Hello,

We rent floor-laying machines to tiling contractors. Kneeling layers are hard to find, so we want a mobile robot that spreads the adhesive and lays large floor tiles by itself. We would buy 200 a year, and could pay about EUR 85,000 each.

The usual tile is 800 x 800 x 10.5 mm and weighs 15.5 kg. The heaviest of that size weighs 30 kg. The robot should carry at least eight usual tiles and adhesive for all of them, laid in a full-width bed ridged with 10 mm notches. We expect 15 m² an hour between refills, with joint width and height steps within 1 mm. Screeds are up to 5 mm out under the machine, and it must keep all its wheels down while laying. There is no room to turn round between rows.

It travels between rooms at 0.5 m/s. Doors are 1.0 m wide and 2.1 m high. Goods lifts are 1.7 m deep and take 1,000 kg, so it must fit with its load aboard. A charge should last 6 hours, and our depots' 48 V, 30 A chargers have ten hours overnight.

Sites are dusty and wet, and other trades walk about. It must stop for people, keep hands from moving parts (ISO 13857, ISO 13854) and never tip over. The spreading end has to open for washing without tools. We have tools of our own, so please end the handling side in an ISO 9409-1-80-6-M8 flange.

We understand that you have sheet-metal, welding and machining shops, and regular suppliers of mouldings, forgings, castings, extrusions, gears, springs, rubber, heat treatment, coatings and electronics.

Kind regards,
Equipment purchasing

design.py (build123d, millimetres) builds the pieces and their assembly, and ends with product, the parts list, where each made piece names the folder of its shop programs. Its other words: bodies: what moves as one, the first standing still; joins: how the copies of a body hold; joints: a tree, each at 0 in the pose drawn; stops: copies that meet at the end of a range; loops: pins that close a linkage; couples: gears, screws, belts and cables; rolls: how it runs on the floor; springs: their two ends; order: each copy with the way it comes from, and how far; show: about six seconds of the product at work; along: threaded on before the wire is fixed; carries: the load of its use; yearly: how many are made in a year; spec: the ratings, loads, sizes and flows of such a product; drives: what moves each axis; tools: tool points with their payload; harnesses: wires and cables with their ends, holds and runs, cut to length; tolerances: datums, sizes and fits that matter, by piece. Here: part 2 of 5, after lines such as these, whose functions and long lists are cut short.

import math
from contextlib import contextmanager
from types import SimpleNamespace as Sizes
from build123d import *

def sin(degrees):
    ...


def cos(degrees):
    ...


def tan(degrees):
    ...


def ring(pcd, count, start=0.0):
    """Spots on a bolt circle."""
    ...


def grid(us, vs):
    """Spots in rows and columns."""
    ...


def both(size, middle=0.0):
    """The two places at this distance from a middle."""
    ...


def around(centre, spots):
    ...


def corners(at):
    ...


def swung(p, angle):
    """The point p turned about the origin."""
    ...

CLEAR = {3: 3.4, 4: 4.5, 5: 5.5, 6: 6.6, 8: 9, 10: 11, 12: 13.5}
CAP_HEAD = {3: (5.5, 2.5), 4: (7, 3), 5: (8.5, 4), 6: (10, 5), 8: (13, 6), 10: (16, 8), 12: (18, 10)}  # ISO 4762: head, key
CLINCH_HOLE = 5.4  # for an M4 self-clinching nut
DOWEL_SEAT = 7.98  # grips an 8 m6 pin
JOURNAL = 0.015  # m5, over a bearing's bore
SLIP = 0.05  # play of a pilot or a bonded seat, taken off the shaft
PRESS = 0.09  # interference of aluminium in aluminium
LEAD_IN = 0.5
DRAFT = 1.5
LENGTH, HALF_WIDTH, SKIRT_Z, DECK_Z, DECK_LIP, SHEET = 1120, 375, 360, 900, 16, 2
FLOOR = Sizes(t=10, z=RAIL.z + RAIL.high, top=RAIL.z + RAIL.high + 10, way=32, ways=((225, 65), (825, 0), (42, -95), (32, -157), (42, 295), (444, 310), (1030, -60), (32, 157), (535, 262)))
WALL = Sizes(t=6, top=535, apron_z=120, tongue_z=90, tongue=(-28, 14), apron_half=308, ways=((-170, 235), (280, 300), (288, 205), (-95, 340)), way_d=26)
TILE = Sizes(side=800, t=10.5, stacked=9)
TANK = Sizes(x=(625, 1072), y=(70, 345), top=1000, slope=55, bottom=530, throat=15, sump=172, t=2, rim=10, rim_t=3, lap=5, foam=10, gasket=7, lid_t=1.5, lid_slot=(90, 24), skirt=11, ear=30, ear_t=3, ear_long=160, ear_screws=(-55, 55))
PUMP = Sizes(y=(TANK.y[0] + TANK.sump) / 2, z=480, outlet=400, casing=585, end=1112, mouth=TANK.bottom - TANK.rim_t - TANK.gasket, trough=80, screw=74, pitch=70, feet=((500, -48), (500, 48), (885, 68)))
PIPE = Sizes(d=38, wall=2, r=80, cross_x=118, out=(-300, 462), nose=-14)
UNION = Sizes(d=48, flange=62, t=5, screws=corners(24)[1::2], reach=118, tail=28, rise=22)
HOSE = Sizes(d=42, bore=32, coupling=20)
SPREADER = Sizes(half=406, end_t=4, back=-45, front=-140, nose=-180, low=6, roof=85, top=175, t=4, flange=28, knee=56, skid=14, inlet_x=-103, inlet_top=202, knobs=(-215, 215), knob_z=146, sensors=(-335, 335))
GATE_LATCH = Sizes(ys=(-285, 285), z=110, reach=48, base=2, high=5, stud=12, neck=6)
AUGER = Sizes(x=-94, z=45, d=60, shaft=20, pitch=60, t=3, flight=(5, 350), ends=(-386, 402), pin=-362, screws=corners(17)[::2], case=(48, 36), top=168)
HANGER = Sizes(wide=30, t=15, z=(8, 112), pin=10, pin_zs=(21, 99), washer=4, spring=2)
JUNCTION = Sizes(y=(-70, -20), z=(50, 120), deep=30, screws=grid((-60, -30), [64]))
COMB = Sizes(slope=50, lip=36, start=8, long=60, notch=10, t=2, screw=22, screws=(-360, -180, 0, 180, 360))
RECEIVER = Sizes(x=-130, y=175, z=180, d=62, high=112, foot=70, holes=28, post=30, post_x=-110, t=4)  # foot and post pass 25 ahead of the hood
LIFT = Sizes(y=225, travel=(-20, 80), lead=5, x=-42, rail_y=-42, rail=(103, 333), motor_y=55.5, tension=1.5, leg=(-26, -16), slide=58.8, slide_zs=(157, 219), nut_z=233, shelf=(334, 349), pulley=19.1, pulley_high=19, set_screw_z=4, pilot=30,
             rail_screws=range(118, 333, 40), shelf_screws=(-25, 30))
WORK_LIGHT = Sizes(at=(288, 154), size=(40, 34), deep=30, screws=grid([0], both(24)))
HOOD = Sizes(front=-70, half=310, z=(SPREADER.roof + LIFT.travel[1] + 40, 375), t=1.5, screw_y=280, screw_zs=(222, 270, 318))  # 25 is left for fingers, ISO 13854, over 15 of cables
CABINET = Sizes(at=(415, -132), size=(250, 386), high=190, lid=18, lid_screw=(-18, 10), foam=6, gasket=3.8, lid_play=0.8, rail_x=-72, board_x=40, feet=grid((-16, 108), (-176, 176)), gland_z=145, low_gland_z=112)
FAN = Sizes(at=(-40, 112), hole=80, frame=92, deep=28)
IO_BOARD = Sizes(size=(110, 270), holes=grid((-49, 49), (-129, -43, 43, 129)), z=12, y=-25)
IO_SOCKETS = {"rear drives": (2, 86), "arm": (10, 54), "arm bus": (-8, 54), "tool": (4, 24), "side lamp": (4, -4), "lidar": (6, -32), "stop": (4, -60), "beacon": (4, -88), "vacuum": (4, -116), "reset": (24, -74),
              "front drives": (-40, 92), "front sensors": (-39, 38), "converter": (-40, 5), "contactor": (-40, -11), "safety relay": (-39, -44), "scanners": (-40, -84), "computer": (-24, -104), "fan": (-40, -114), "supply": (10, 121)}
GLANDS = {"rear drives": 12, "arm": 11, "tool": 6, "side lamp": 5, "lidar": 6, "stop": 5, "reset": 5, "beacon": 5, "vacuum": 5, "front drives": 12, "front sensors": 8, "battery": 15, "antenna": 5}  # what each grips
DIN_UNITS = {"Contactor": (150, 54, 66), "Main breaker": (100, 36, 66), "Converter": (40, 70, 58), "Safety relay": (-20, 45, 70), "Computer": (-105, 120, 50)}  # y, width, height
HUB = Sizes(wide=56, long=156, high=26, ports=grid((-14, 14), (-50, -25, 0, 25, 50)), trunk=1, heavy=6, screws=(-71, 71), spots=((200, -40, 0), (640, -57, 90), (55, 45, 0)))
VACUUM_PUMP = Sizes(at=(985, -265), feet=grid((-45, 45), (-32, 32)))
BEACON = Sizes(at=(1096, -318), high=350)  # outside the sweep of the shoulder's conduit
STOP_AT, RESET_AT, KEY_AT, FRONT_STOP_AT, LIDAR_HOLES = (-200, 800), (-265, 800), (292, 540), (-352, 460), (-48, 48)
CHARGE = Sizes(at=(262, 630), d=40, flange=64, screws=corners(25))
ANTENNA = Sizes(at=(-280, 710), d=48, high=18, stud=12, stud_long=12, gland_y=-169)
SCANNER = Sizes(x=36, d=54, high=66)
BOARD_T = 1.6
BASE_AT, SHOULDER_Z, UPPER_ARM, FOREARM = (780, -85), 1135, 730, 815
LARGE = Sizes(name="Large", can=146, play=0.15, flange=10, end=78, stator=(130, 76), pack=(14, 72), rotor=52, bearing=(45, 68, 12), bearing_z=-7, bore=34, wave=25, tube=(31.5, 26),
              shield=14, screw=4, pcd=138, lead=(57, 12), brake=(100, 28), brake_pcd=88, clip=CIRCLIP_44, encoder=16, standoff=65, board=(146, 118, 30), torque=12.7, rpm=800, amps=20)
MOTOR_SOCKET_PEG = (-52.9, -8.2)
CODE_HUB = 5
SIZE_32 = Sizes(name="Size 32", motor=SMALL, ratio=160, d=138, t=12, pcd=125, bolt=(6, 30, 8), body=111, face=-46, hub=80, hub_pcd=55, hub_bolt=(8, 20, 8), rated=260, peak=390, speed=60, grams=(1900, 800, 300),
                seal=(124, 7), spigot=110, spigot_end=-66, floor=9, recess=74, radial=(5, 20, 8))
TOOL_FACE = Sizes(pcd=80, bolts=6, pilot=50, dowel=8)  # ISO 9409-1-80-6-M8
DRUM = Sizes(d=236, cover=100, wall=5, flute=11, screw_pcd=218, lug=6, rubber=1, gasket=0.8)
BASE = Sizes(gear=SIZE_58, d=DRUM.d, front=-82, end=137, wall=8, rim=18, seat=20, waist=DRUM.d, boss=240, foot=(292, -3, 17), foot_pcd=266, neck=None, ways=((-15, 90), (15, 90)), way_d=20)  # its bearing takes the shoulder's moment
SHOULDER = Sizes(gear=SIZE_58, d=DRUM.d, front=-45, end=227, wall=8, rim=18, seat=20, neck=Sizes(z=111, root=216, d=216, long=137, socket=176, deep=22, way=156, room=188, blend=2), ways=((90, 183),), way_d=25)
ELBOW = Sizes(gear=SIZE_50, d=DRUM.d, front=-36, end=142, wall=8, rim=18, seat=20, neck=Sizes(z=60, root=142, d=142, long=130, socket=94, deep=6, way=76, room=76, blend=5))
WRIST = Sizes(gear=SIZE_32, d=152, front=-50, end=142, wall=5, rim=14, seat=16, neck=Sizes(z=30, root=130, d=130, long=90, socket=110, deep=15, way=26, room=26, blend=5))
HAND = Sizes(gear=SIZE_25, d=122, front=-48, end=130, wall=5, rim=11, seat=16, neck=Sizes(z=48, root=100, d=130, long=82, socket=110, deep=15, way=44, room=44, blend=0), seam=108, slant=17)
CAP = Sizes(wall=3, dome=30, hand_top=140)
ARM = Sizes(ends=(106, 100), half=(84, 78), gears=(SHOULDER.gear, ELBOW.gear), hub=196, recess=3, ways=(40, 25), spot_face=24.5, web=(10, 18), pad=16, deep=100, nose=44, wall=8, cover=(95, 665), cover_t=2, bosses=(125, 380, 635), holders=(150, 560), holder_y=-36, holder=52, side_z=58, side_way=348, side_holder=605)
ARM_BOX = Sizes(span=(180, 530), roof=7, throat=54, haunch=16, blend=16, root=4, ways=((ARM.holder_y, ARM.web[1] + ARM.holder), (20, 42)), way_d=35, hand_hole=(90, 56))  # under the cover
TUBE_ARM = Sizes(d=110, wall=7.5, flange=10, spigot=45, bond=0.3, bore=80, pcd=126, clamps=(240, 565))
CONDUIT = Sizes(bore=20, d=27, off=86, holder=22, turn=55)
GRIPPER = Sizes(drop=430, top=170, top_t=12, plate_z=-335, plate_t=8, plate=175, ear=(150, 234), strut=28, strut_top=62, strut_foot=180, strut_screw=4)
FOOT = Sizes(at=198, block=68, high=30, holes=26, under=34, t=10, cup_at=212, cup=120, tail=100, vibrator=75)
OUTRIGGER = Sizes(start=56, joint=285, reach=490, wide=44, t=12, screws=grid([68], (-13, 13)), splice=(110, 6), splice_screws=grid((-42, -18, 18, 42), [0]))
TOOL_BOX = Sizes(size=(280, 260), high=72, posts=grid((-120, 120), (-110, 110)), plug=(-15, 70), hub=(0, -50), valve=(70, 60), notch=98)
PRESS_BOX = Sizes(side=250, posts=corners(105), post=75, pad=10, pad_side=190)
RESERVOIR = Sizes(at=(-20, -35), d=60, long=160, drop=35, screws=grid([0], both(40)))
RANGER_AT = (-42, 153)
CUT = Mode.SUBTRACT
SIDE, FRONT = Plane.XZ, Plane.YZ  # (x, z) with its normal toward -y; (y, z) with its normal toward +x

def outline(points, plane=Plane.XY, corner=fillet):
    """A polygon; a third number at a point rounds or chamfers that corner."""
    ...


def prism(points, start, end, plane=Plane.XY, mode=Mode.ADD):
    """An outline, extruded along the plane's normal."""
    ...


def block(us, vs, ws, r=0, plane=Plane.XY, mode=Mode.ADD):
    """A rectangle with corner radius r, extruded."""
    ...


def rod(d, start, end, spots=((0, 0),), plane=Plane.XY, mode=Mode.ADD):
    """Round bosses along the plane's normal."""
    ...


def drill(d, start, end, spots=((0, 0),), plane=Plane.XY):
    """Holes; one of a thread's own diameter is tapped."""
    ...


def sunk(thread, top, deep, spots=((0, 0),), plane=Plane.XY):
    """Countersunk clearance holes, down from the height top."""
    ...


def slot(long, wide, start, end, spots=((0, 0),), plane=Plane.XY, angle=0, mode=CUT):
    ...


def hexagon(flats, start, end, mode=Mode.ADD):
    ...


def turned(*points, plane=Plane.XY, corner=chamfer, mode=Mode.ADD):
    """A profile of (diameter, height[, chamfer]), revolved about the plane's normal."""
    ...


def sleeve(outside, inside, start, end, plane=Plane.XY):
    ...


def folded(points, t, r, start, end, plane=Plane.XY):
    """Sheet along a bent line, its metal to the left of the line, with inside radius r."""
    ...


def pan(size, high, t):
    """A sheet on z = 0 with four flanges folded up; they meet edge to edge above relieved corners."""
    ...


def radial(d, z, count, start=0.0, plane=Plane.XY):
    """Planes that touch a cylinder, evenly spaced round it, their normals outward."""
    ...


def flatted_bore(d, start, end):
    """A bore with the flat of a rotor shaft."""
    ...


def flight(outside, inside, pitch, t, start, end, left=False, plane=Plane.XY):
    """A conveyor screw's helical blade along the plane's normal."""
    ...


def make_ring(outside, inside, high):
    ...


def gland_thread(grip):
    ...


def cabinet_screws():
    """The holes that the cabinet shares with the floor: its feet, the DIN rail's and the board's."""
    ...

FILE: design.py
def make_throat_frame(beyond, t):
    """The rim round the tank's open bottom or, a little wider, its gasket."""
    k = TANK
    with BuildPart() as part:
        for grow, mode in ((beyond, Mode.ADD), (-k.rim, CUT)):
            block((k.x[0] - grow, k.x[1] + grow), (k.y[0] - grow, k.sump + grow), (0, t), 3 * bool(grow), mode=mode)
    return part.part


def make_pump():
    """Open-throat progressive cavity pump along x: stator, suction casing, trough, and a flat gearbox with the servo folded back."""
    p, foot, mouth, (start, stop) = PUMP, FLOOR.top - PUMP.z, PUMP.mouth - PUMP.z, TANK.x
    with BuildPart() as part:
        turned((0, p.outlet), (56, p.outlet), (56, p.outlet + 55), (76, p.outlet + 55), (76, p.casing), (0, p.casing), plane=FRONT)
        rod(30, 0, 62, [(p.outlet + 38, 0)])  # relief valve and pressure sensor
        prism([(-44, mouth), (-44, -44, 42), (44, -44, 42), (44, mouth)], p.casing, stop, FRONT)
        block((start - TANK.lap, stop + TANK.lap), both(56), (mouth - 6, mouth))
        block((-56, 140), (-34, mouth), (stop, p.end), 6, FRONT)
        block((66, 140), (-34, mouth), (905, stop), 6, FRONT)
        block((900, 1000), (-64, -40), (-10, mouth - 8), 3)  # driver
        for x, y in p.feet:
            block(both(12, x), sorted((0, y + math.copysign(10, y))), (foot, foot + 8))
            block(both(12, x), both(24), (foot, -25))
        drill(CLEAR[8], foot, foot + 8, p.feet)
        block((start + TANK.rim, stop - TANK.rim), both(p.trough / 2), (0, mouth), mode=CUT)
        turned((0, p.outlet), (PIPE.d, p.outlet), (PIPE.d, p.outlet + 25), (34, p.outlet + 25), (34, p.casing + 5), (p.trough, start + TANK.rim), (p.trough, stop - TANK.rim),
               (20.1, stop - TANK.rim), (20.1, stop + 25), (0, stop + 25), plane=FRONT, mode=CUT)
    return part.part


def make_pump_rotor():
    """The rotor, and the feed screw that sweeps the trough toward it."""
    start, stop = TANK.x
    with BuildPart() as part:
        turned((0, PUMP.outlet + 60), (26, PUMP.outlet + 60), (26, PUMP.casing + 10), (20, PUMP.casing + 20), (20, stop + 24.9), (0, stop + 24.9), plane=FRONT)
        flight(PUMP.screw, 16, PUMP.pitch, 4, start + TANK.rim + 3, start + TANK.rim + 3 + 6 * PUMP.pitch, plane=FRONT)
    return part.part


FEED_PATH = [(PUMP.outlet + 25, PUMP.y, PUMP.z), (PIPE.cross_x, PUMP.y, PUMP.z), (PIPE.cross_x, *PIPE.out), (PIPE.nose, *PIPE.out)]


def make_feed_pipe():
    with BuildPart() as part:
        with BuildLine():
            FilletPolyline(*FEED_PATH, radius=PIPE.r)
        with BuildSketch(Plane(FEED_PATH[0], z_dir=(-1, 0, 0))):
            Circle(PIPE.d / 2)
            Circle(PIPE.d / 2 - PIPE.wall, mode=CUT)
        sweep()
    return part.part


# ---------------------------------------------------------------- Spreader
GATE_X, PIVOT_X = SPREADER.front - SHEET, SPREADER.back + HANGER.t
KEEPERS = grid(GATE_LATCH.ys, [GATE_LATCH.z + GATE_LATCH.reach])
AUGER_PLANE = Plane((AUGER.x, 0, AUGER.z), (0, 0, 1), (0, 1, 0))  # x points up, z across to the far side
COMB_PLANE = Plane((GATE_X, 0, SPREADER.knee), (-cos(COMB.slope), 0, -sin(COMB.slope)), (-sin(COMB.slope), 0, cos(COMB.slope)))  # x runs down the gate's lip


def make_spreader_box():
    s = SPREADER
    with BuildPart() as part:
        folded([(s.back, s.low), (s.back, s.roof), (s.front + s.t, s.roof), (s.front + s.t, s.top - 5)], s.t, s.t, *both(s.half), SIDE)
        drill(PIPE.d - 2 * PIPE.wall, s.roof - s.t, s.roof, [(s.inlet_x, 0)])
        drill(12.3, s.roof - s.t, s.roof, grid([s.inlet_x], s.sensors))
        block(both(AUGER.case[0] / 2 + 0.5, AUGER.x), both(AUGER.case[1] + 0.5, -s.half), (s.roof - s.t, s.roof), 3, mode=CUT)
        drill(CLEAR[6], s.front, s.front + s.t, grid(s.knobs, [s.knob_z]) + KEEPERS, FRONT)
        drill(CLEAR[4], s.back - s.t, s.back, JUNCTION.screws, FRONT)
    return part.part


def make_spreader_gate():
    s = SPREADER
    tip = COMB_PLANE.from_local_coords((COMB.lip, 0, 0))
    with BuildPart() as part:
        folded([(GATE_X + s.flange, s.top), (GATE_X, s.top), (GATE_X, s.knee), (tip.X, tip.Z)], SHEET, SHEET, *both(s.half - 0.5), SIDE)
        for y in (0, *both(RECEIVER.y)):
            block((GATE_X + 13, 0), both(24, y), (s.top - SHEET, s.top), 4, mode=CUT)
        drill(CLEAR[6], GATE_X, s.front, grid(s.knobs, [s.knob_z]), FRONT)
        drill(GATE_LATCH.stud + 0.5, GATE_X, s.front, KEEPERS, FRONT)
        drill(CLEAR[4], -SHEET, 0, grid([COMB.screw], COMB.screws), COMB_PLANE)
    return part.part


def make_comb():
    c = COMB
    with BuildPart() as part:
        with BuildSketch():
            with Locations((c.start, 0)):
                Rectangle(c.long, TILE.side + c.notch, align=(Align.MIN, Align.CENTER))
            with Locations((c.start + c.long, 0)):
                with GridLocations(0, 2 * c.notch, 1, TILE.side // (2 * c.notch)):
                    Rectangle(3 * c.notch, c.notch, mode=CUT)
        extrude(amount=c.t)
        slot(12, CLEAR[4], 0, c.t, grid([c.screw], c.screws))
    return part.part


def make_spreader_end():
    s = SPREADER
    with BuildPart() as part:
        prism([(s.nose - 8, s.low, 4), (s.back, s.low, 2), (s.back, s.roof, 6), (GATE_X + s.flange, s.roof, 3), (GATE_X + s.flange, s.top, 2), (GATE_X - 2, s.top, 4),
               (GATE_X - 2, s.knee + 6, 6), (s.nose - 8, s.low + s.skid, 4)], *both(s.end_t / 2), SIDE)
        drill(CLEAR[5], *both(s.end_t / 2), AUGER.screws, AUGER_PLANE)
    return part.part


def make_skid():
    s = SPREADER
    with BuildPart() as part:
        block((s.nose - 6, s.back - 2), (s.low, s.low + s.skid), both(s.end_t / 2), 4, SIDE)
    return part.part


def make_auger_shaft():
    with BuildPart() as part:
        rod(AUGER.shaft, *AUGER.ends)
        drill(4.2, *both(AUGER.shaft), [(0, AUGER.pin)], SIDE)
    return part.part


def make_auger_flight(left):
    """Right-handed on the near half, left-handed on the far half: both carry the adhesive outward from the inlet."""
    a = AUGER
    with BuildPart() as part:
        flight(a.d, a.shaft, a.pitch, a.t, *sorted(z if left else -z for z in a.flight), left)
    return part.part


def make_auger_drive():
    a, end = AUGER, -SPREADER.half
    with BuildPart() as part:
        block(both(a.case[0] / 2), (end, end + a.case[1]), (-a.case[0] / 2, a.top - a.z), 3, FRONT)
        drill(28.1, end + 14, end + a.case[1])
        drill(5, end, end + 10, a.screws)
    return part.part


def make_auger_hub():
    a, end = AUGER, -SPREADER.half
    with BuildPart() as part:
        rod(28, end + 14.1, a.pin)
        block(both(14), both(14), both(7.5, a.pin), 6)
        drill(a.shaft + SLIP, a.ends[0] - 1, a.pin + 8)
        drill(4.2, *both(14), [(0, a.pin)], SIDE)
    return part.part


def make_auger_bearing():
    a, end = AUGER, SPREADER.half
    with BuildPart() as part:
        slot(62, 34, end - 12, end, angle=45, mode=Mode.ADD)
        rod(32, end - 24, end)
        drill(a.shaft + 0.1, end - 24, a.ends[1] + 1)
        drill(5, end - 10, end, a.screws)
    return part.part


def make_junction_box():
    with BuildPart() as part:
        block(JUNCTION.y, JUNCTION.z, (SPREADER.back, SPREADER.back + JUNCTION.deep), 2, FRONT)
        drill(4, SPREADER.back, SPREADER.back + 8, JUNCTION.screws, FRONT)
    return part.part


def make_hanger():
    with BuildPart() as part:
        block(both(HANGER.t / 2), both(HANGER.wide / 2), HANGER.z)
        drill(8, *both(HANGER.t / 2), grid([0], HANGER.pin_zs), FRONT)
    return part.part


def make_inlet_pipe():
    return make_ring(PIPE.d, PIPE.d - 2 * PIPE.wall, SPREADER.inlet_top - SPREADER.roof)


def make_receiver_post():
    return make_ring(RECEIVER.post, RECEIVER.post - 2 * PIPE.wall, RECEIVER.z - RECEIVER.t - SPREADER.roof)


def make_receiver_plate():
    r = RECEIVER
    with BuildPart() as part:
        block(both(r.foot / 2), both(r.foot / 2), (-r.t, 0), 5)
        drill(4, -r.t, 0, corners(r.holes)[::2])
        drill(14, -r.t, 0, [(r.post_x - r.x, 0)])
    return part.part


def make_laser_receiver():
    r = RECEIVER
    with BuildPart() as part:
        block(both(r.foot / 2), both(r.foot / 2), (0, 6), 8)
        rod(r.d, 6, r.high)
        rod(r.d + 6, r.high - 7, r.high)
        block((-r.d, 3 - r.d / 2), both(6), (20, r.high - 20), mode=CUT)  # window
        drill(CLEAR[4], 0, 6, corners(r.holes)[::2])
    return part.part


def make_hose_coupling():
    with BuildPart() as part:
        turned((PIPE.d, -25), (54, -25, 2), (54, 14, 3), (44, 14), (44, HOSE.coupling), (HOSE.bore, HOSE.coupling), (HOSE.bore, 0), (PIPE.d, 0))
        for side in (-1, 1):
            prism([(side * 24, -12), (side * 38, -12), (side * 38, 40), (side * 33, 40), (side * 31, 4), (side * 24, 4)], -5, 5, FRONT)  # levers
    return part.part


UNION_TAIL = Plane((-UNION.reach, 0, 0), (1, 0, 0), (0, cos(UNION.rise), sin(UNION.rise)))


def make_hose_union():
    """A flanged elbow on the front wall, which takes the thrust of the line."""
    u = UNION
    with BuildPart() as part:
        block(both(u.flange / 2), both(u.flange / 2), (-u.t, 0), 6, FRONT)
        turned((0, WALL.t), (u.d, WALL.t, 1), (u.d, -u.reach - 26, 4), (0, -u.reach - 26), plane=FRONT)
        rod(HOSE.d + 1, 0, u.tail, plane=UNION_TAIL)
        drill(PIPE.d, PIPE.nose, WALL.t, plane=FRONT)
        drill(PIPE.d - 2 * PIPE.wall, -u.reach - 18, 0, plane=FRONT)
        drill(HOSE.bore, 0, u.tail, plane=UNION_TAIL)
        drill(CLEAR[6], -u.t, 0, u.screws, FRONT)
    return part.part


def make_knob():
    with BuildPart() as part:
        turned((0, -12), (6, -12), (6, 0), (14, 0), (14, 8), (26, 10), (26, 18, 3), (0, 18))
    return part.part


def make_gate_latch_base():
    """Welded on the gate, z = 0; the lever turns stiffly on its rivet."""
    g = GATE_LATCH
    with BuildPart() as part:
        block(both(11), (-14, 16), (0, g.base), 3)
        turned((0, 0), (8, 0), (8, g.high), (13, g.high), (13, g.high + 2, 1), (0, g.high + 2))
    return part.part


def make_gate_latch_lever():
    """Its hook wedges between the gate and the keeper's head, and swings aside to let go."""
    g = GATE_LATCH
    with BuildPart() as part:
        block(both(9), (-9, g.reach + 10), (g.base, g.high), 6)
        block(both(9), both(10, g.reach), (0, g.high), 6)
        prism([(10, g.high), (14, 10), (g.reach - 16, 15), (g.reach - 11, g.high)], *both(4), FRONT)  # thumb rib
        block((-g.neck / 2, 14), (g.reach - g.neck / 2 - 1.5, g.reach + g.neck / 2 + 0.3), (0, g.high), 2, mode=CUT)
        prism([(5, g.high), (9, g.high - 1), (9, g.high)], *both(10, -g.reach), SIDE, CUT)  # lead-in
        drill(8.1, 0, g.high)
    return part.part


def make_latch_keeper():
    """A headed stud in the box, which passes through the gate."""
    g, neck = GATE_LATCH, SHEET + GATE_LATCH.high
    with BuildPart() as part:
        turned((0, -10), (6, -10), (6, 0), (g.stud, 0), (g.stud, SHEET - 0.3), (g.neck, SHEET - 0.3), (g.neck, neck), (g.stud, neck), (g.stud, neck + 4, 1), (0, neck + 4))
        hexagon(4, neck + 1, neck + 4, CUT)
    return part.part


def make_level_sensor():
    with BuildPart() as part:
        rod(12, -8.5, 34)
        hexagon(17, 0, 4)
    return part.part


# ---------------------------------------------------------------- Spreader lifts
SLIDE_HOLES = grid(both(12.5, LIFT.rail_y), both(12.5))  # MGN15H
SLIDE_SCREWS = [p for z in LIFT.slide_zs for p in around((0, z), SLIDE_HOLES)]
LIFT_STOP = (LIFT.rail_y - 13.5, LIFT.slide_zs[0] - LIFT.slide / 2 + LIFT.travel[0] - CAP_HEAD[6][0] / 2)  # a screw head under the lower slide
NUT_SCREWS = grid(both(16), [LIFT.nut_z])
MOTOR_SCREWS = ring(46, 2, 45)  # 40 mm servo flange
LIFT_BEARING = (8, 22, 11)
SPINDLE_TOP = LIFT.shelf[1] + LIFT.pulley_high + 4.5


def make_lift_rail():
    with BuildPart() as part:
        block((-10, 0), both(7.5, LIFT.rail_y), LIFT.rail)
        drill(3.5, -10, 0, grid([LIFT.rail_y], LIFT.rail_screws), FRONT)
        drill(6, -10, -5.5, grid([LIFT.rail_y], LIFT.rail_screws), FRONT)
    return part.part


def make_lift_slide():
    with BuildPart() as part:
        block((LIFT.leg[1], -4), both(16, LIFT.rail_y), both(LIFT.slide / 2))
        block((-10.05, 0), both(7.55, LIFT.rail_y), both(LIFT.slide), mode=CUT)
        drill(3, LIFT.leg[1], LIFT.leg[1] + 5, SLIDE_HOLES, FRONT)
    return part.part


def make_lift_leg(slotted):
    """The lower pin carries the spreader; the upper one, free in its slot, holds it flat against the leg."""
    (pivot, keeper), fit = HANGER.pin_zs, HANGER.pin + 0.2
    low, waist, top = SPREADER.low, LIFT.slide_zs[0] - 21, LIFT.nut_z + 12
    with BuildPart() as part:
        prism([(-30, low, 10), (22, low, 10), (32, keeper - 20, 10), (32, waist, 10), (24, waist + 20, 10), (24, top, 3), (LIFT.rail_y - 19, top, 3), (LIFT.rail_y - 19, waist - 20, 10)], *LIFT.leg, FRONT)
        drill(CLEAR[3], *LIFT.leg, SLIDE_SCREWS, FRONT)
        drill(5, *LIFT.leg, NUT_SCREWS, FRONT)
        slot(60, HANGER.pin + 3, *LIFT.leg, [(-6, keeper - 1)], FRONT)
        if slotted:
            slot(24, fit, *LIFT.leg, [(-6, pivot)], FRONT)
        else:
            drill(fit, *LIFT.leg, [(0, pivot)], FRONT)
    return part.part


def make_ball_nut():
    with BuildPart() as part:
        block((LIFT.x - 16, LIFT.leg[0]), both(22), both(16, LIFT.nut_z), 2)
        drill(12.1, *both(16, LIFT.nut_z), [(LIFT.x, 0)])
        drill(CLEAR[5], LIFT.x - 16, LIFT.leg[0], NUT_SCREWS, FRONT)
    return part.part


def make_ball_screw():
    seat, low = LIFT.shelf[1] - LIFT_BEARING[2], LIFT.nut_z + LIFT.travel[0] - 18
    with BuildPart() as part:
        turned((0, low), (12, low, 1), (12, seat), (8.01, seat), (8.01, LIFT.shelf[1]), (8, LIFT.shelf[1]), (8, SPINDLE_TOP), (0, SPINDLE_TOP))
    return part.part


def make_lift_shelf():
    low, top = LIFT.shelf
    front, middle = HOOD.front + HOOD.t, (low + top) / 2
    with BuildPart() as part:
        block((front, 0), (-38, LIFT.motor_y + 24), LIFT.shelf)
        drill(LIFT_BEARING[1] + SLIP, top - LIFT_BEARING[2], top, [(LIFT.x, 0)])
        drill(LIFT_BEARING[1] - 4, low, top, [(LIFT.x, 0)])
        drill(LIFT.pilot + LIFT.tension, low, top, [(LIFT.x, LIFT.motor_y)])  # the motor shifts to tension the belt
        drill(4 + LIFT.tension, low, top, around((LIFT.x, LIFT.motor_y), MOTOR_SCREWS))
        drill(6, -18, 0, grid(LIFT.shelf_screws, [middle]), FRONT)
        drill(5, front, front + 14, [(LIFT.shelf_screws[0], middle)], FRONT)
    return part.part


def make_lift_motor():
    with BuildPart() as part:
        block(both(20), both(20), (-120, 0), 3)
        rod(LIFT.pilot - SLIP, 0, 2.5)
        drill(8.1, -20, 2.5)
        drill(4, -8, 0, MOTOR_SCREWS)
    return part.part


def make_lift_motor_shaft():
    with BuildPart() as part:
        rod(8, -19.9, LIFT.shelf[1] - LIFT.shelf[0] + LIFT.pulley_high)
    return part.part


def make_pulley():
    d, top = LIFT.pulley, LIFT.pulley_high
    with BuildPart() as part:
        turned((8, 0), (12, 0), (12, 1), (16, 1), (16, 7), (d + 4, 7), (d + 4, 8), (d, 8), (d, top - 1), (d + 4, top - 1), (d + 4, top), (8, top))
        drill(3, 0, d, [(0, LIFT.set_screw_z)], FRONT)  # in the hub, under the belt
    return part.part


def make_belt():
    with BuildPart() as part:
        for grow, mode in ((3, Mode.ADD), (0, CUT)):
            slot(LIFT.motor_y + LIFT.pulley + grow, LIFT.pulley + grow, 8.5, 17.5, [(0, LIFT.motor_y / 2)], angle=90, mode=mode)
    return part.part


def hood_screws():
    return grid([y + LIFT.shelf_screws[0] for y in both(LIFT.y)], [sum(LIFT.shelf) / 2])


def make_lift_hood():
    h = HOOD
    with BuildPart() as part:
        folded([(-0.5, h.z[1]), (h.front, h.z[1]), (h.front, h.z[0])], h.t, h.t, *both(h.half), SIDE)
        drill(CLEAR[5], h.front, h.front + h.t, hood_screws(), FRONT)
        drill(CLEAR[4], h.front, h.front + h.t, grid(both(h.screw_y), h.screw_zs), FRONT)
    return part.part


def make_hood_cheek(side):
    h, inside = HOOD, HOOD.front + HOOD.t
    with BuildPart() as part:
        folded([(-0.5, side * h.half), (inside, side * h.half), (inside, side * (h.screw_y - 10))][::side], h.t, h.t, h.z[0], h.screw_zs[-1] + 12)
        block((inside + 3 * h.t, -0.5), sorted((side * h.half, side * (h.half - h.t))), (h.z[0], h.z[1] - h.t - 0.5))
        drill(CLINCH_HOLE, inside, inside + h.t, grid([side * h.screw_y], h.screw_zs), FRONT)
    return part.part


def make_work_light():
    """Under the hood's far end; it shines out over the end of the comb and the edge of the bed."""
    w, (a, b) = WORK_LIGHT, (side / 2 for side in WORK_LIGHT.size)
    with BuildPart() as part:
        prism([(0, -a), (0, a), (-8, a, 2), (-w.deep, 0, 2), (-w.deep, -a, 2)], *both(b))
        block(both(8), both(b + 13), (-4, 0), 3, FRONT)
        drill(CLEAR[4], -4, 0, w.screws, FRONT)
    return part.part


# ---------------------------------------------------------------- Electrics
def gland_plane(name):
    """On the cabinet's wall, in line with the socket that the cable goes to."""
    c = CABINET
    if name == "battery":
        return Plane((c.rail_x - 32, c.size[1] / 2, c.gland_z), (1, 0, 0), (0, 1, 0))
    if name == "antenna":
        return Plane((c.size[0] / 2, ANTENNA.gland_y, c.gland_z), (0, 0, 1), (1, 0, 0))
    x, y = IO_SOCKETS[name]
    return Plane((math.copysign(c.size[0] / 2, x), IO_BOARD.y + y, c.low_gland_z if name == "reset" else c.gland_z), (0, 0, 1), (x, 0, 0))


def make_cabinet():  # its corner seams are filled with sealant
    c = CABINET
    with BuildPart() as part:
        pan(c.size, c.high, SHEET)
        for d, spots in zip((6, 5, 3), cabinet_screws()):
            drill(CLEAR[d], 0, SHEET, spots)
        for name, grip in GLANDS.items():
            drill(gland_thread(grip) + 0.3, -SHEET, 0, plane=gland_plane(name))
        drill(CLINCH_HOLE, *both(c.size[1]), [(c.lid_screw[0], c.high - c.lid_screw[1])], SIDE)
        block(both(FAN.hole / 2, FAN.at[0]), both(FAN.hole / 2, FAN.at[1]), both(c.size[1]), 2, SIDE, CUT)
    return part.part


def make_air_filter(fan):
    """A louvred filter that snaps into 2 mm sheet under z = 0, with or without a fan behind it."""
    half, deep = FAN.hole / 2, FAN.deep if fan else 8
    with BuildPart() as part:
        block(both(FAN.frame / 2), both(FAN.frame / 2), (0, 10), 4)
        block(both(half - 0.1), both(half - 0.1), (-deep, 0), 3)
        prism([(half + 0.5, -SHEET), (half - 0.2, -7), (0.2 - half, -7), (-half - 0.5, -SHEET)], *both(20), FRONT)
        block(both(half - 1.5), both(half - 1.5), (-deep, 7), 2, mode=CUT)
        slot(FAN.hole - 8, 6, 7, 10, grid(range(-30, 31, 10), [0]), angle=90)
        if fan:
            rod(34, -deep, -8)
            block(both(half - 1), both(3), (-deep, 3 - deep))
    return part.part


def make_cabinet_lid():
    c = CABINET
    with BuildPart() as part:
        pan((c.size[0] + 2 * (SHEET + c.lid_play), c.size[1] + 2 * (SHEET + c.lid_play)), c.lid + c.gasket + SHEET, SHEET)
        drill(CLEAR[4], *both(c.size[1]), [(c.lid_screw[0], c.lid_screw[1] + c.gasket + SHEET)], SIDE)
    return part.part


def make_cabinet_gasket():
    a, b = CABINET.size[0] / 2, CABINET.size[1] / 2
    with BuildPart() as part:
        block(both(a - 0.5), both(b - 0.5), (0, CABINET.foam), 4)
        block(both(a - 14), both(b - 14), (0, CABINET.foam), 4, mode=CUT)
    return part.part


def make_din_rail():  # EN 60715, 35 x 7.5
    half = [(13.5, 0), (13.5, 6.5), (17.5, 6.5), (17.5, 7.5), (12.5, 7.5), (12.5, 1)]
    with BuildPart() as part:
        prism(half + [(-x, z) for x, z in half[::-1]], *both(188), SIDE)
        drill(CLEAR[5], 0, 1, grid([0], both(182)))
    return part.part


def make_din_unit(name):
    _, wide, high = DIN_UNITS[name]
    half = [(17.5, 7.5), (17.5, 6.5), (17, 6.5), (17.6, 3), (44, 3), (44, high, 3)]
    with BuildPart() as part:
        prism(half + [(-p[0], *p[1:]) for p in half[::-1]], *both(wide / 2), SIDE)
    return part.part


def make_io_board():
    with BuildPart() as part:
        block(both(IO_BOARD.size[0] / 2), both(IO_BOARD.size[1] / 2), (0, BOARD_T))
        drill(3.2, 0, BOARD_T, IO_BOARD.holes)
    return part.part


def make_hub(socket, trunk=0, heavy=0):
    """trunk: the boss of a moulded lead, and heavy: a larger socket, each in the place of one port."""
    sockets = {**dict.fromkeys(range(len(HUB.ports)), socket), HUB.trunk: trunk or socket, HUB.heavy: heavy or socket}
    with BuildPart() as part:
        block(both(HUB.wide / 2), both(HUB.long / 2 - 14), (0, HUB.high - 4), 4)
        for k, d in sockets.items():
            rod(d, 0, HUB.high, [HUB.ports[k]])
            if not (trunk and k == HUB.trunk):
                drill(d - 4, HUB.high - 4, HUB.high, [HUB.ports[k]])
        block(both(12), both(HUB.long / 2), (0, 4), 4)
        drill(CLEAR[4], 0, 4, grid([0], HUB.screws))
    return part.part


def make_vacuum_pump():
    with BuildPart() as part:
        block(both(54), both(40), (0, 6), 6)
        rod(52, -50, 20, [(0, 30)], FRONT)
        block((10, 38), both(24), (6, 86), 5)
        drill(CLEAR[5], 0, 6, VACUUM_PUMP.feet)
    return part.part


def make_scanner():
    s = SCANNER
    with BuildPart() as part:
        turned((0, 7), (8, 7), (8, 0), (s.d - 6, 0), (s.d - 6, 12 - s.high), (s.d, 12 - s.high), (s.d, -s.high, 3), (0, -s.high))
    return part.part


def make_lidar():
    with BuildPart() as part:
        block(both(18), both(LIDAR_HOLES[1] + 8), (-5, 0), 4)
        block((-50, 20), both(LIDAR_HOLES[1] - 10), (-110, -5), 6)
        turned((0, -110), (66, -110), (54, -145), (0, -145), plane=Plane.XY.shift_origin((-15, 0, 0)))
        drill(CLEAR[5], -5, 0, grid([0], LIDAR_HOLES))
    return part.part


def make_beacon_pole():
    with BuildPart() as part:
        turned((12, -18), (20, -18), (20, 0), (44, 0), (44, 8, 3), (22, 8), (22, BEACON.high - 90), (56, BEACON.high - 80), (56, BEACON.high - 55), (0, BEACON.high - 55), (0, -10), (12, -10))
    return part.part


def make_beacon_dome():
    with BuildPart() as part:
        turned((0, BEACON.high - 55), (56, BEACON.high - 55), (56, BEACON.high, 24), (0, BEACON.high), corner=fillet)
    return part.part


def make_key_switch():
    with BuildPart() as part:
        turned((0, -40), (22, -40), (22, 0), (30, 0), (30, 12, 2), (0, 12))
        block(both(11), both(1), (12, 34))
    return part.part


def make_stop_button():
    with BuildPart() as part:
        turned((0, -40), (22, -40), (22, 0), (32, 0), (32, 10), (20, 10), (20, 18), (40, 18), (40, 30, 6), (0, 30))
    return part.part


def make_reset_button():
    with BuildPart() as part:
        turned((0, -40), (22, -40), (22, 0), (30, 0), (30, 10, 2), (22, 10), (22, 12, 1), (0, 12))
    return part.part


def make_antenna():
    """A low dome on a hollow stud; the rear panel is its ground plane."""
    a = ANTENNA
    with BuildPart() as part:
        turned((0, -a.stud_long), (a.stud, -a.stud_long), (a.stud, 0), (a.d, 0), (a.d - 2, a.high, 8), (0, a.high), corner=fillet)
    return part.part


def make_charge_inlet():  # with its cap on
    c = CHARGE
    with BuildPart() as part:
        block(both(c.flange / 2), both(c.flange / 2), (0, 4), 6)
        turned((0, -36), (c.d, -36, 2), (c.d, 4), (c.d + 8, 4), (c.d + 8, 28, 3), (0, 28))
        drill(CLEAR[4], 0, 4, c.screws)
    return part.part


# ---------------------------------------------------------------- Joint cartridge
def brake_z(m):
    return m.end + m.shield


def encoder_z(m):
    return brake_z(m) + m.brake[1]


def board_z(m):
    return brake_z(m) + m.standoff


def make_motor_can(g):
    """Carries the stator and the front bearing; its flange is clamped between reducer and housing."""
    m = g.motor
    seat, wall = m.bearing[1] + SLIP, m.bearing_z + m.bearing[2]
    with BuildPart() as part:
        turned((seat - 4, -m.flange), (g.d - m.play, -m.flange, LEAD_IN), (g.d - m.play, 0, LEAD_IN), (m.can, 0), (m.can, m.end, LEAD_IN), (m.stator[0], m.end, LEAD_IN), (m.stator[0], m.pack[0]),
               (m.stator[0] - 4, m.pack[0]), (m.stator[0] - 4, wall), (seat, wall, LEAD_IN), (seat, m.bearing_z), (seat - 4, m.bearing_z))
        drill(CLEAR[g.bolt[0]], -m.flange, 0, case_bolts(g))
        drill(m.screw, m.end - 12, m.end, ring(m.pcd, 4, 45))
    return part.part


def make_end_shield(m):
    seat, front = m.bearing[1] + SLIP, m.end - 2
    floor = front + m.bearing[2] + 0.3  # takes up the tolerances of shaft and can
    with BuildPart() as part:
        turned((seat, front, LEAD_IN), (m.stator[0] - SLIP, front, LEAD_IN), (m.stator[0] - SLIP, m.end), (m.can, m.end), (m.can, brake_z(m)),
               (seat - 4, brake_z(m)), (seat - 4, floor), (seat, floor))
        drill(CLEAR[m.screw], m.end, brake_z(m), ring(m.pcd, 4, 45))
        drill(m.screw, front, brake_z(m), ring(m.brake_pcd, 3, 30))
        drill(m.lead[1] + 0.5, front, brake_z(m), [(-m.lead[0], 0)])  # motor leads
    return part.part


def make_rotor_shaft(m, stock=0, grooved=True):
    """Hollow, with a flat at each end for the wave generator and the brake hub. A circlip holds the wave generator against the end of its flat."""
    seat, _, wide = m.bearing
    nose, tail, stub, core = -m.flange - m.wave, encoder_z(m) + 6, seat - 1 - SLIP, m.rotor - SLIP
    journal = seat + JOURNAL + stock
    with BuildPart() as part:
        turned((m.bore, nose), (stub, nose, LEAD_IN), (stub, m.bearing_z - 1), (journal, m.bearing_z), (journal, m.bearing_z + wide), (core, m.bearing_z + wide), (core, m.pack[0] - 3),
               (m.rotor + 3, m.pack[0] - 3), (m.rotor + 3, m.pack[0]), (core, m.pack[0]), (core, m.end - 2, 0.3), (journal, m.end - 2), (journal, m.end - 2 + wide),
               (stub, m.end - 1 + wide), (stub, tail, LEAD_IN), (m.bore, tail))
        for span in shaft_flats(m):
            block((shaft_flat(m), seat), both(seat), span, mode=CUT)
        if grooved:
            start, end = clip_groove(m)
            turned((m.clip.groove, start), (seat, start), (seat, end), (m.clip.groove, end), mode=CUT)
    return part.part


def clip_groove(m):
    start = -m.flange - m.wave + m.clip.land
    return start, start + m.clip.wide


def shaft_flat(m):
    return (m.bearing[0] - 3 - SLIP) / 2


def shaft_flats(m):
    return (-m.flange - m.wave, -m.flange - 2), (brake_z(m) + 1, encoder_z(m) + 6)


def make_cable_tube(m, face):
    """Turns with the output: it keeps the cables off the rotor and drives the output encoder, whose bearing carries its rear end."""
    with BuildPart() as part:
        sleeve(*m.tube, face + 4, encoder_z(m) + m.encoder + CODE_HUB)
    return part.part


def make_stator(m):
    with BuildPart() as part:
        sleeve(m.stator[0] - SLIP, m.stator[1], *m.pack)
        sleeve(m.stator[0] - 7, m.stator[1] + 4, m.pack[0] - 4, m.pack[1] + 3)  # end windings
    return part.part

def make_rotor(m):
    with BuildPart() as part:
        sleeve(m.stator[1] - 1.2, m.rotor, *m.pack)
    return part.part


def make_brake(m):
    z, hub = brake_z(m), m.bearing[0] + 8
    with BuildPart() as part:
        sleeve(m.brake[0], hub, z, encoder_z(m))
        drill(m.brake_pcd - 7, z + 2, z + 7)
        drill(CLEAR[m.screw], z, encoder_z(m), ring(m.brake_pcd, 3, 30))
    return part.part


def make_brake_disc(m):
    z = brake_z(m)
    with BuildPart() as part:
        rod(m.bearing[0] + 7, z + 1, z + 12)
        rod(m.brake_pcd - 8, z + 2.2, z + 6.8)
        flatted_bore(m.bearing[0] - 1, z, z + 12)
    return part.part


def make_encoder_head(m):
    z = encoder_z(m)
    with BuildPart() as part:
        sleeve(m.brake[0], m.brake_pcd - 7, z, z + m.encoder)
        sleeve(m.brake[0], m.tube[0] + 4, z + 7, z + 9)
        drill(CLEAR[m.screw], z, z + m.encoder, ring(m.brake_pcd, 3, 30))
    return part.part


def make_motor_code_ring(m):
    z = encoder_z(m)
    with BuildPart() as part:
        rod(m.brake_pcd - 8, z + 0.3, z + 6.7)
        flatted_bore(m.bearing[0] - 1, z, z + 7)
    return part.part


def make_output_code_ring(m):
    """Runs on the encoder's own bearing, which sets its centre and its reading gap."""
    bore, z, top = m.tube[0] + SLIP, encoder_z(m) + 9.05, encoder_z(m) + m.encoder
    with BuildPart() as part:
        turned((bore, z), (m.brake_pcd - 7 - SLIP, z), (m.brake_pcd - 7 - SLIP, top - 1), (m.tube[0] + 8, top - 1), (m.tube[0] + 8, top + CODE_HUB), (bore, top + CODE_HUB))
        drill(3, 0, m.tube[0], [code_screw(m)], FRONT)
    return part.part


def code_screw(m):
    return 0, encoder_z(m) + m.encoder + CODE_HUB / 2


def case_bolts(g):
    return ring(g.pcd, g.bolt[2], 180 / g.bolt[2])


def hub_bolts(g):
    return ring(g.hub_pcd, g.hub_bolt[2], 180 / g.hub_bolt[2])


def make_reducer_case(g):
    back = -g.motor.flange
    with BuildPart() as part:
        turned((g.hub + 0.1, back), (g.d - SLIP, back, LEAD_IN), (g.d - SLIP, back - g.t), (g.body, back - g.t), (g.body, g.face + 4, 1), (g.hub + 0.1, g.face + 4))
        drill(CLEAR[g.bolt[0]], back - g.t, back, case_bolts(g))
    return part.part


def make_reducer_output(g):
    m = g.motor
    back = -m.flange - m.wave - 0.5
    with BuildPart() as part:
        turned((m.tube[1], g.face, 1), (g.hub - SLIP, g.face, LEAD_IN), (g.hub - SLIP, back), (m.tube[0] + SLIP, back, LEAD_IN), (m.tube[0] + SLIP, g.face + 4), (m.tube[1], g.face + 4))
        drill(g.hub_bolt[0], g.face, g.face + 2 * g.hub_bolt[0], hub_bolts(g))
    return part.part


def make_wave_generator(g):
    span = shaft_flats(g.motor)[0]
    with BuildPart() as part:
        rod(g.hub - 2, *span)
        flatted_bore(g.motor.bearing[0] - 1, *span)
        drill(g.motor.clip.room, span[0], clip_groove(g.motor)[1])
    return part.part


def make_lip_seal(g):
    """Its jacket is 0.3 over the bore, its lip 0.6 under the shaft."""
    shaft, wide = g.seal
    with BuildPart() as part:
        turned((shaft + 2, 0), (g.d + 0.3, 0), (g.d + 0.3, wide, LEAD_IN), (shaft + 2, wide), (shaft - 0.6, wide / 2))
    return part.part


def neck_screws(g, d, z, plane=Plane.XY):
    return radial(d, z, g.radial[2], 180 / g.radial[2], plane)


def make_output_flange(g, front):
    """Bolted on a reducer's output: the lip seal runs on its skirt, and the next housing or the tool sits on its end. The radial screws draw that housing's neck tight on the spigot."""
    skirt, floor = front + g.seal[1] + 4, g.face - g.floor
    step = [(g.seal[0], front), (g.spigot - SLIP, front), (g.spigot - SLIP, g.spigot_end, 1)] if g.radial else [(g.spigot, g.spigot_end, 1)]
    with BuildPart() as part:
        turned((g.motor.tube[1] + 4, g.face), (g.hub, g.face), (g.hub, g.face + 3, LEAD_IN), (g.body + 3, g.face + 3), (g.body + 3, skirt), (g.seal[0], skirt, 1),
               *step, (g.recess, g.spigot_end, LEAD_IN), (g.recess, floor), (g.motor.tube[1] + 4, floor, 1))
        drill(CLEAR[g.hub_bolt[0]], floor, g.face, hub_bolts(g))
        if g.radial:
            for plane in neck_screws(g, g.spigot, (front - 1 + g.spigot_end) / 2):
                drill(g.radial[0], (g.recess - g.spigot) / 2 - 1, 0, plane=plane)
        else:
            drill(8, g.spigot_end, g.spigot_end + 20, ring(TOOL_FACE.pcd, TOOL_FACE.bolts, 30))
            drill(DOWEL_SEAT, g.spigot_end, g.face + 3, [(TOOL_FACE.pcd / 2, 0)])
    return part.part


def make_driver_board(m):
    d, flats, way = m.board
    with BuildPart() as part:
        with BuildSketch():
            Circle(d / 2)
            Rectangle(flats, flats, mode=Mode.INTERSECT)
        extrude(amount=BOARD_T)
        drill(way, 0, BOARD_T)
        drill(m.screw + 0.2, 0, BOARD_T, ring(m.pcd, 4, 45))
        if m is LARGE:
            drill(1.8, 0, BOARD_T, [MOTOR_SOCKET_PEG])
    return part.part


# ---------------------------------------------------------------- Arm castings and covers
def neck_plane(h):
    return Plane((0, 0, h.neck.z), (0, 0, 1), (1, 0, 0))


def seam_plane(h):
    """The slanted face that the hand's cap sits on."""
    return Plane(Pos(0, 0, h.seam) * Rot(0, -h.slant, 0))


def cover_screws(h):
    if h is HAND:
        return ring(h.d - h.rim, 2, 90)
    return ring(h.d - h.rim - 2, 3, 60) if h is WRIST else ring(DRUM.screw_pcd, 4, 45)


def way_planes(h):
    return [radial(h.d, z, 1, angle)[0] for angle, z in h.ways]


def seat_bore(h):
    return h.gear.motor.board[0] + 3


def housing_room(h):
    """The cored room behind the seat, as (diameter, z)."""
    inside, mouth = h.d - 2 * h.wall, h.d - 2 * h.rim
    rim = h.seam - 30 if h is HAND else h.end - h.rim
    return [(seat_bore(h), h.seat), (inside, h.seat, 3), (inside, rim - 10), (mouth, rim)]


def neck_profile(h):
    """The neck's outside up to its last straight, as (diameter, distance from the axis)."""
    n = h.neck
    return [(0, 0), (n.root, 0), *([(n.d, n.long - n.deep)] if n.root != n.d else [])]


def neck_room(h):
    """The neck's cored inside up to the cable way behind its socket, as (diameter, distance from the axis)."""
    n, floor = h.neck, h.neck.long - h.neck.deep
    return [(0, 0), (n.room, 0), *([(n.room, floor - 24), (n.way, floor - 8)] if n.room != n.way else [])]


def blend_neck(part, neck):
    """Rounds the crease between barrel and neck."""
    if neck.blend:
        fillet([e for e in part.edges() if e.geom_type not in (GeomType.LINE, GeomType.CIRCLE)], neck.blend)


def seat_and_room(h):
    g = h.gear
    turned((0, h.front), (g.d + 1, h.front), (g.d, h.front + LEAD_IN), (g.d, 0), (seat_bore(h), 0), *housing_room(h), (h.d - 2 * h.rim, h.end), (0, h.end), corner=fillet, mode=CUT)
    drill(g.bolt[0], 0, h.seat + 4, case_bolts(g))


def base_boss():
    """The swelling that the base's foot stands out from, as (diameter, z)."""
    _, top, under = BASE.foot
    return [(BASE.waist, top - 18), (BASE.boss, top - 7), (BASE.boss, under + 7), (BASE.d, under + 11)]


def make_base_housing():
    h, (foot, top, under) = BASE, BASE.foot
    with BuildPart() as part:
        turned((0, h.front), (h.waist, h.front), *base_boss(), (h.d, h.end), (0, h.end))
        rod(foot, top, under)
        seat_and_room(h)
        drill(CLEAR[12], top, under, ring(h.foot_pcd, 8, 22.5))
        drill(DOWEL_SEAT, top, under, ring(h.foot_pcd, 2))  # dowels
        drill(5, h.end - 14, h.end, cover_screws(h))
        for plane in way_planes(h):
            drill(h.way_d, -2 * h.wall, 0, plane=plane)  # glands
    return part.part


def make_joint_housing(h, driver=None):
    """A barrel for one cartridge, with a neck that the output flange of the joint before, or the forearm, enters."""
    n, neck = h.neck, neck_plane(h)
    with BuildPart() as part:
        turned((0, h.front), (h.d, h.front), (h.d, h.end), (0, h.end), plane=Plane.XY.rotated((0, 0, 180)))
        turned(*neck_profile(h), (n.d, n.long), (0, n.long), plane=neck)
        blend_neck(part, n)
        seat_and_room(h)
        turned(*neck_room(h), (n.way, n.long - n.deep), (n.socket, n.long - n.deep), (n.socket, n.long - LEAD_IN), (n.socket + 1, n.long), (0, n.long), plane=neck, mode=CUT)
        if driver:
            for plane in neck_screws(driver, n.d, n.long - n.deep / 2, neck):
                sunk(driver.radial[0], 0, (n.d - n.socket) / 2 + 2, plane=plane)
        else:
            drill(6, n.long - 16, n.long, ring(TUBE_ARM.pcd, 12, 15), neck)
        if h is HAND:
            split(bisect_by=seam_plane(h), keep=Keep.BOTTOM)
            drill(3, h.seam - 10, h.seam + 2, cover_screws(h))
        else:
            drill(3 if h is WRIST else 5, h.end - (10 if h is WRIST else 14), h.end, cover_screws(h))
        if h is SHOULDER:
            drill(h.way_d, -2 * h.wall, 0, plane=way_planes(h)[0])  # conduit fitting
    return part.part


def cut_flutes(start, wall=0):
    """Tapering grooves down to the cover's screws, open toward the outside."""
    for x, y in cover_screws(ELBOW):
        sections = []
        for z, wide in ((start, 2 * (DRUM.flute + wall) - 6), (DRUM.cover, 2 * (DRUM.flute + wall))):
            with BuildSketch(Plane((x, y, z), (x, y, 0), (0, 0, 1))) as sketch:
                SlotCenterPoint((10, 0), (0, 0), wide)
            sections.append(sketch.sketch)
        loft(sections, ruled=True, mode=CUT)


def drum_outside():
    """A deep cap with four screw flutes."""
    d, high = DRUM.d, DRUM.cover
    with BuildPart() as part:
        turned((0, 0), (d, 0), (d - 2 * high * tan(DRAFT), high, 6), (0, high), corner=fillet)
        cut_flutes(DRUM.lug)
    return part.part


def drum_room():
    d, high, wall = DRUM.d - 2 * DRUM.wall, DRUM.cover - DRUM.wall, DRUM.wall
    with BuildPart() as part:
        turned((0, 0), (d, 0), (d - 2 * high * tan(DRAFT), high, 4), (0, high), corner=fillet)
        cut_flutes(0, wall)
    return part.part


def make_drum_cover():
    outside, room = drum_outside(), drum_room()
    with BuildPart() as part:
        add(outside)
        add(room, mode=CUT)
        drill(CLEAR[5], 0, DRUM.lug, cover_screws(ELBOW))
    return part.part


def make_drum_gasket():
    with BuildPart() as part:
        sleeve(DRUM.d, DRUM.d - 2 * ELBOW.rim, 0, DRUM.rubber)
        drill(CLEAR[5], 0, DRUM.rubber, cover_screws(ELBOW))
    return part.part


def screw_wells(spots, floor):
    """Sinks the screw heads into a moulded cap."""
    for at in spots:
        turned((0, -10), (CLEAR[3], -10), (CLEAR[3], 0), (6.2, 0), (7.4, 35), (0, 35), plane=Plane((*at, floor)), mode=CUT)


def well_bosses(spots, floor):
    """Takes the walls of those wells out of the cap's room."""
    for at in spots:
        turned((0, -10), (12, -10), (13.6, 35), (0, 35), plane=Plane((*at, floor), (*at, 0), (0, 0, 1)), mode=CUT)


def make_wrist_cap():
    d, wall, dome = WRIST.d, CAP.wall, CAP.dome
    with BuildPart() as room:
        turned((0, 0), (d - 2 * wall, 0), (d - 2 * wall - 1, dome - 8.4 - wall, 20 - wall), (d / 2, dome - wall, 120 - wall), (0, dome - wall), corner=fillet)
        well_bosses(cover_screws(WRIST), wall)
    with BuildPart() as part:
        turned((0, 0), (d, 0), (d - 1, dome - 9, 20), (d / 2, dome, 120), (0, dome), corner=fillet)
        add(room.part, mode=CUT)
        screw_wells(cover_screws(WRIST), wall)
    return part.part


def make_hand_cap():
    d, wall, top = HAND.d, CAP.wall, CAP.hand_top
    low = HAND.seam - d / 2 * tan(HAND.slant) - 1
    with BuildPart() as room:
        turned((0, low), (d - 2 * wall, low), (d - 2 * wall - 2, top - wall, 12 - wall), (0, top - wall), corner=fillet)
        well_bosses(cover_screws(HAND), HAND.seam + wall)
    with BuildPart() as part:
        turned((0, low), (d, low), (d - 2, top, 12), (0, top), corner=fillet)
        add(room.part, mode=CUT)
        screw_wells(cover_screws(HAND), HAND.seam + wall)
        split(bisect_by=seam_plane(HAND), keep=Keep.TOP)
    return part.part


def arm_half(x, z):
    """Half the upper arm's width at x along it and z above its hubs' faces."""
    return ARM.half[0] + (ARM.half[1] - ARM.half[0]) * x / UPPER_ARM - (z - ARM.web[0]) * tan(DRAFT)


def arm_side(x):
    """A plane on the upper arm's rear wall."""
    return Plane((x, arm_half(x, ARM.side_z), ARM.side_z), (0, -tan(DRAFT), 1), (arm_half(0, 0) - arm_half(1, 0), 1, tan(DRAFT)))


def arm_plan(z, inset, end=0):
    """The upper arm's outline: two round ends and a tapering waist. With end -1 or 1, only the pocket before or behind its box, where the walls thicken toward the bulkhead."""
    with BuildSketch(Plane.XY.offset(z)) as sketch:
        Polygon((0, inset - ARM.half[0]), (UPPER_ARM, inset - ARM.half[1]), (UPPER_ARM, ARM.half[1] - inset), (0, ARM.half[0] - inset), align=None)
        Circle(ARM.ends[0] - inset)
        with Locations(Pos(UPPER_ARM, 0) * Rot(0, 0, 180)):
            Circle(ARM.ends[1] - inset)
        fillet([v for v in sketch.vertices() if abs(v.Y) > 1], 100 + inset)
        if end:
            b, lean = ARM_BOX, (ARM.deep - z) * tan(DRAFT)
            face, half = b.span[end > 0] + end * lean, b.throat - lean
            tip, wide = face + end * UPPER_ARM, half + UPPER_ARM * tan(b.haunch)
            add(outline([(face, -half, b.blend), (face, half, b.blend), (tip, wide), (tip, -wide)]), mode=Mode.INTERSECT)
    return sketch.sketch


def arm_screws():
    return [(x, side * (arm_half(x, ARM.deep) - 10)) for x in ARM.bosses for side in (-1, 1)]


def arm_core():
    """The room in the upper arm's box, with the cable ways through both bulkheads and the hand hole in the roof."""
    b, (start, stop) = ARM_BOX, ARM_BOX.span
    ends = (start + ARM.wall - 1, stop - ARM.wall + 1)
    with BuildPart() as part:
        loft([outline([(x, side * (arm_half(x, z) - ARM.wall)) for x, side in zip((*ends, *ends[::-1]), (-1, -1, 1, 1))], Plane.XY.offset(z)) for z in (ARM.web[1], ARM.deep - b.roof)], ruled=True)
        fillet(part.edges(), b.root)
        rod(b.way_d, start - ARM.wall, stop + ARM.wall, b.ways, FRONT)
        slot(*b.hand_hole, ARM.deep - b.roof, ARM.deep, [((start + stop) / 2, 0)], mode=Mode.ADD)
    return part.part


def arm_casting(stock=0):
    """The upper arm with its scooped ends, bosses and hubs. Its middle is a closed box between two bulkheads, which takes the twist when the base swings or brakes."""
    lean = (ARM.deep - ARM.web[0]) * tan(DRAFT)
    loft([arm_plan(ARM.web[0], 0), arm_plan(ARM.deep, lean)], ruled=True)
    for end in (-1, 1):
        loft([arm_plan(ARM.web[1], ARM.wall + 2 * lean - 2, end), arm_plan(ARM.deep, ARM.wall + lean - 2, end)], ruled=True, mode=CUT)
    add(arm_core(), mode=CUT)
    for x, y in arm_screws():
        turned((0, ARM.web[0] + 1), (19, ARM.web[0] + 1), (14, ARM.deep), (0, ARM.deep), plane=Plane((x, y, 0), (0, y, 0), (0, 0, 1)))
    for start, end in ((ARM.cover[0], -ARM.ends[0] - 1), (ARM.cover[1], UPPER_ARM + ARM.ends[1] + 1)):
        prism([(start, ARM.deep), (end, ARM.nose), (end, ARM.deep + 1), (start, ARM.deep + 1)], *both(120), SIDE, CUT)
    for x in (0, UPPER_ARM):
        turned((0, -ARM.recess - stock), (ARM.hub - 1, -ARM.recess - stock), (ARM.hub, ARM.web[0]), (0, ARM.web[0]), plane=Plane.XY.shift_origin((x, 0, 0)))


def make_upper_arm():
    with BuildPart() as part:
        arm_casting()
        for x, g, way_d in zip((0, UPPER_ARM), ARM.gears, ARM.ways):
            hub = Plane.XY.shift_origin((x, 0, 0))
            turned((0, -ARM.recess), (g.hub + 1, -ARM.recess), (g.hub, LEAD_IN - ARM.recess), (g.hub, 0), (0, 0), plane=hub, mode=CUT)
            drill(way_d, 0, ARM.web[1], plane=hub)
            drill(CLEAR[12], 0, ARM.web[1], hub_bolts(g), hub)
            drill(ARM.spot_face, ARM.pad, ARM.web[1], hub_bolts(g), hub)
        drill(5, ARM.deep - 14, ARM.deep, arm_screws())
        drill(6, *ARM.web, grid(ARM.holders, [ARM.holder_y]))
        drill(25, -2 * ARM.wall, 1, plane=arm_side(ARM.side_way))
        drill(6, -2 * ARM.wall, 1, plane=arm_side(ARM.side_holder))
    return part.part


def make_upper_arm_cover():
    with BuildPart() as part:
        prism([(x, side * (arm_half(x, ARM.deep) - 1), 4) for x, side in zip((*ARM.cover, *ARM.cover[::-1]), (-1, -1, 1, 1))], 0, ARM.cover_t)
        drill(CLEAR[5], 0, ARM.cover_t, arm_screws())
    return part.part


FOREARM_TUBE = FOREARM - ELBOW.neck.long - 2 * TUBE_ARM.flange - WRIST.neck.long
FOREARM_SPIGOT = TUBE_ARM.d - 2 * TUBE_ARM.wall - TUBE_ARM.bond


def make_forearm_flange():
    n, t, spigot = ELBOW.neck, TUBE_ARM.flange, FOREARM_SPIGOT
    with BuildPart() as part:
        turned((TUBE_ARM.bore, 1 - n.deep), (n.socket - SLIP, 1 - n.deep, LEAD_IN), (n.socket - SLIP, 0), (n.d, 0), (n.d, t, 1), (spigot, t), (spigot, t + TUBE_ARM.spigot, 1), (TUBE_ARM.bore, t + TUBE_ARM.spigot))
        drill(CLEAR[6], 0, t, ring(TUBE_ARM.pcd, 12, 15))
        for plane in radial(spigot, t + TUBE_ARM.spigot / 2, 6):
            drill(5, -12, 0, plane=plane)
    return part.part


def make_forearm_nose():
    """Bonded in the tube, whose end is at z = 0; its turned seat enters the wrist."""
    a, seat, end = TUBE_ARM, WRIST.neck.socket - SLIP, TUBE_ARM.flange + WRIST.neck.deep
    with BuildPart() as part:
        turned((a.bore, -a.spigot), (FOREARM_SPIGOT, -a.spigot, 1), (FOREARM_SPIGOT, 0), (seat, 0), (seat, end, 1), (a.bore, end))
        for plane in radial(FOREARM_SPIGOT, -a.spigot / 2, 6):
            drill(5, -12, 0, plane=plane)
        for plane in neck_screws(SIZE_32, seat, end - WRIST.neck.deep / 2):
            drill(5, -18, 0, plane=plane)
    return part.part


def forearm_screws():
    return [radial(TUBE_ARM.d, z, 6) for z in (TUBE_ARM.spigot / 2, FOREARM_TUBE - TUBE_ARM.spigot / 2)]


def make_forearm_tube():
    d = TUBE_ARM.d
    with BuildPart() as part:
        sleeve(d, d - 2 * TUBE_ARM.wall, 0, FOREARM_TUBE)
        for plane in sum(forearm_screws(), []):
            sunk(5, 0, 10, plane=plane)
    return part.part


def conduit_ring(at):
    """The ring of a conduit holder, its axis along z."""
    rod(CONDUIT.d + 9, -10, 10, [at])
    drill(CONDUIT.d + 0.5, -10, 10, [at])


def make_band_clamp():
    with BuildPart() as part:
        rod(TUBE_ARM.d + 2, -7, 7)
        block((0, CONDUIT.off), both(9), both(10))
        block((-16, 16), (-TUBE_ARM.d / 2 - 11, 0), both(9), 3)  # worm housing
        conduit_ring((CONDUIT.off, 0))
        drill(TUBE_ARM.d, -10, 10)
    return part.part


def make_conduit_fitting():
    with BuildPart() as part:
        hexagon(34, 0, 5)
        turned((19, -8), (25, -8), (25, 5), (36, 5), (36, 28, 2), (CONDUIT.d + 0.5, 28), (CONDUIT.d + 0.5, 8), (19, 8))
        drill(19, 0, 5)
    return part.part


def make_conduit_holder(high):
    """Stands on x = 0 with an M6 stud."""
    with BuildPart() as part:
        rod(16, 0, high, plane=FRONT)
        rod(6, -7, 0, plane=FRONT)
        conduit_ring((high, 0))
    return part.part


# ---------------------------------------------------------------- Gripper
PLATE_UNDER = GRIPPER.plate_z - GRIPPER.plate_t
CUP_PLATE_Z = PLATE_UNDER - FOOT.high - FOOT.t
ISOLATOR_TOP = [(FOOT.holes, FOOT.holes), (FOOT.holes, -FOOT.holes), (-FOOT.holes, FOOT.holes)]
UPSIDE_DOWN = Plane.XY.rotated((180, 0, 0))


def make_top_plate():
    t = GRIPPER.top_t
    with BuildPart() as part:
        block(both(GRIPPER.top / 2), both(GRIPPER.top / 2), (-t, 0), 6)
        drill(TOOL_FACE.pilot, -t, 0)
        drill(CLEAR[8], -t, 0, ring(TOOL_FACE.pcd, TOOL_FACE.bolts, 30))
        drill(TOOL_FACE.dowel + 0.02, -t, 0, [(TOOL_FACE.pcd / 2, 0)])
        sunk(8, 0, t, corners(GRIPPER.strut_top + GRIPPER.strut_screw))
        drill(6, -t, 0, [swung(p, angle) for p in OUTRIGGER.screws for angle in (45, 135)])
    return part.part


def make_pilot_ring():
    d, t = TOOL_FACE.pilot, GRIPPER.top_t
    with BuildPart() as part:
        turned((40, -t), (d + PRESS, -t, LEAD_IN), (d + PRESS, -0.5), (d - SLIP, 0), (d - SLIP, 4, LEAD_IN), (40, 4))
    return part.part


STRUT_RUN = (GRIPPER.strut_foot - GRIPPER.strut_top) * math.sqrt(2)
STRUT_RISE = -GRIPPER.plate_z - GRIPPER.top_t
STRUT_LONG, STRUT_LEAN = math.hypot(STRUT_RUN, STRUT_RISE), math.degrees(math.atan2(STRUT_RUN, STRUT_RISE))


def make_strut():
    """Round bar along z with parallel mitres, tapped square to them."""
    with BuildPart() as part:
        rod(GRIPPER.strut, -20, STRUT_LONG + 20)
        for end in (Plane(Pos(0, 0, STRUT_LONG) * Rot(0, STRUT_LEAN, 0)), Plane(Rot(0, STRUT_LEAN + 180, 0))):
            split(bisect_by=end, keep=Keep.BOTTOM)
            drill(8, -20, 0, [(GRIPPER.strut_screw * math.sqrt(2), 0)], end)
    return part.part


def tool_unit_screws():
    return around(RANGER_AT, grid(both(30), [0])) + around(TOOL_BOX.hub, grid(HUB.screws, [0])) + around(TOOL_BOX.valve, grid(both(38), [0]))


def make_lower_plate():
    a, (b, c), t = GRIPPER.plate, GRIPPER.ear, GRIPPER.plate_t
    ear = [(a, b - 30, 10), (c, b + 10, 6), (c, c, 6), (b + 10, c, 6), (b - 30, a, 10)]
    with BuildPart() as part:
        prism([swung(p, k) for k in range(0, 360, 90) for p in ear], 0, t)
        sunk(8, 0, t, corners(GRIPPER.strut_foot - GRIPPER.strut_screw), UPSIDE_DOWN)
        drill(CLEAR[6], 0, t, [swung(p, k) for k in range(0, 360, 90) for p in around((FOOT.at, FOOT.at), ISOLATOR_TOP)])
        drill(4, 0, t, TOOL_BOX.posts + PRESS_BOX.posts + tool_unit_screws() + around(RESERVOIR.at, RESERVOIR.screws))
        drill(16, 0, t, [TOOL_BOX.valve])  # for the hose to the reservoir
    return part.part


def make_reservoir():
    r = RESERVOIR
    with BuildPart() as part:
        turned((0, -r.long / 2), (r.d, -r.long / 2, 12), (r.d, r.long / 2, 12), (0, r.long / 2), plane=FRONT.shift_origin((0, 0, -r.drop)), corner=fillet)
        block(both(15), both(48), (-4, 0), 4)
        block(both(15), both(12), (-r.drop, 0))
        drill(CLEAR[4], -4, 0, r.screws)
    return part.part


def make_press_box():
    """Under the lower plate, it covers the reservoir and presses the middle of the tile."""
    with BuildPart() as part:
        pan((PRESS_BOX.side, PRESS_BOX.side), PRESS_BOX.post + SHEET - 0.5, SHEET)
        drill(CLEAR[4], 0, SHEET, PRESS_BOX.posts)
    return part.part
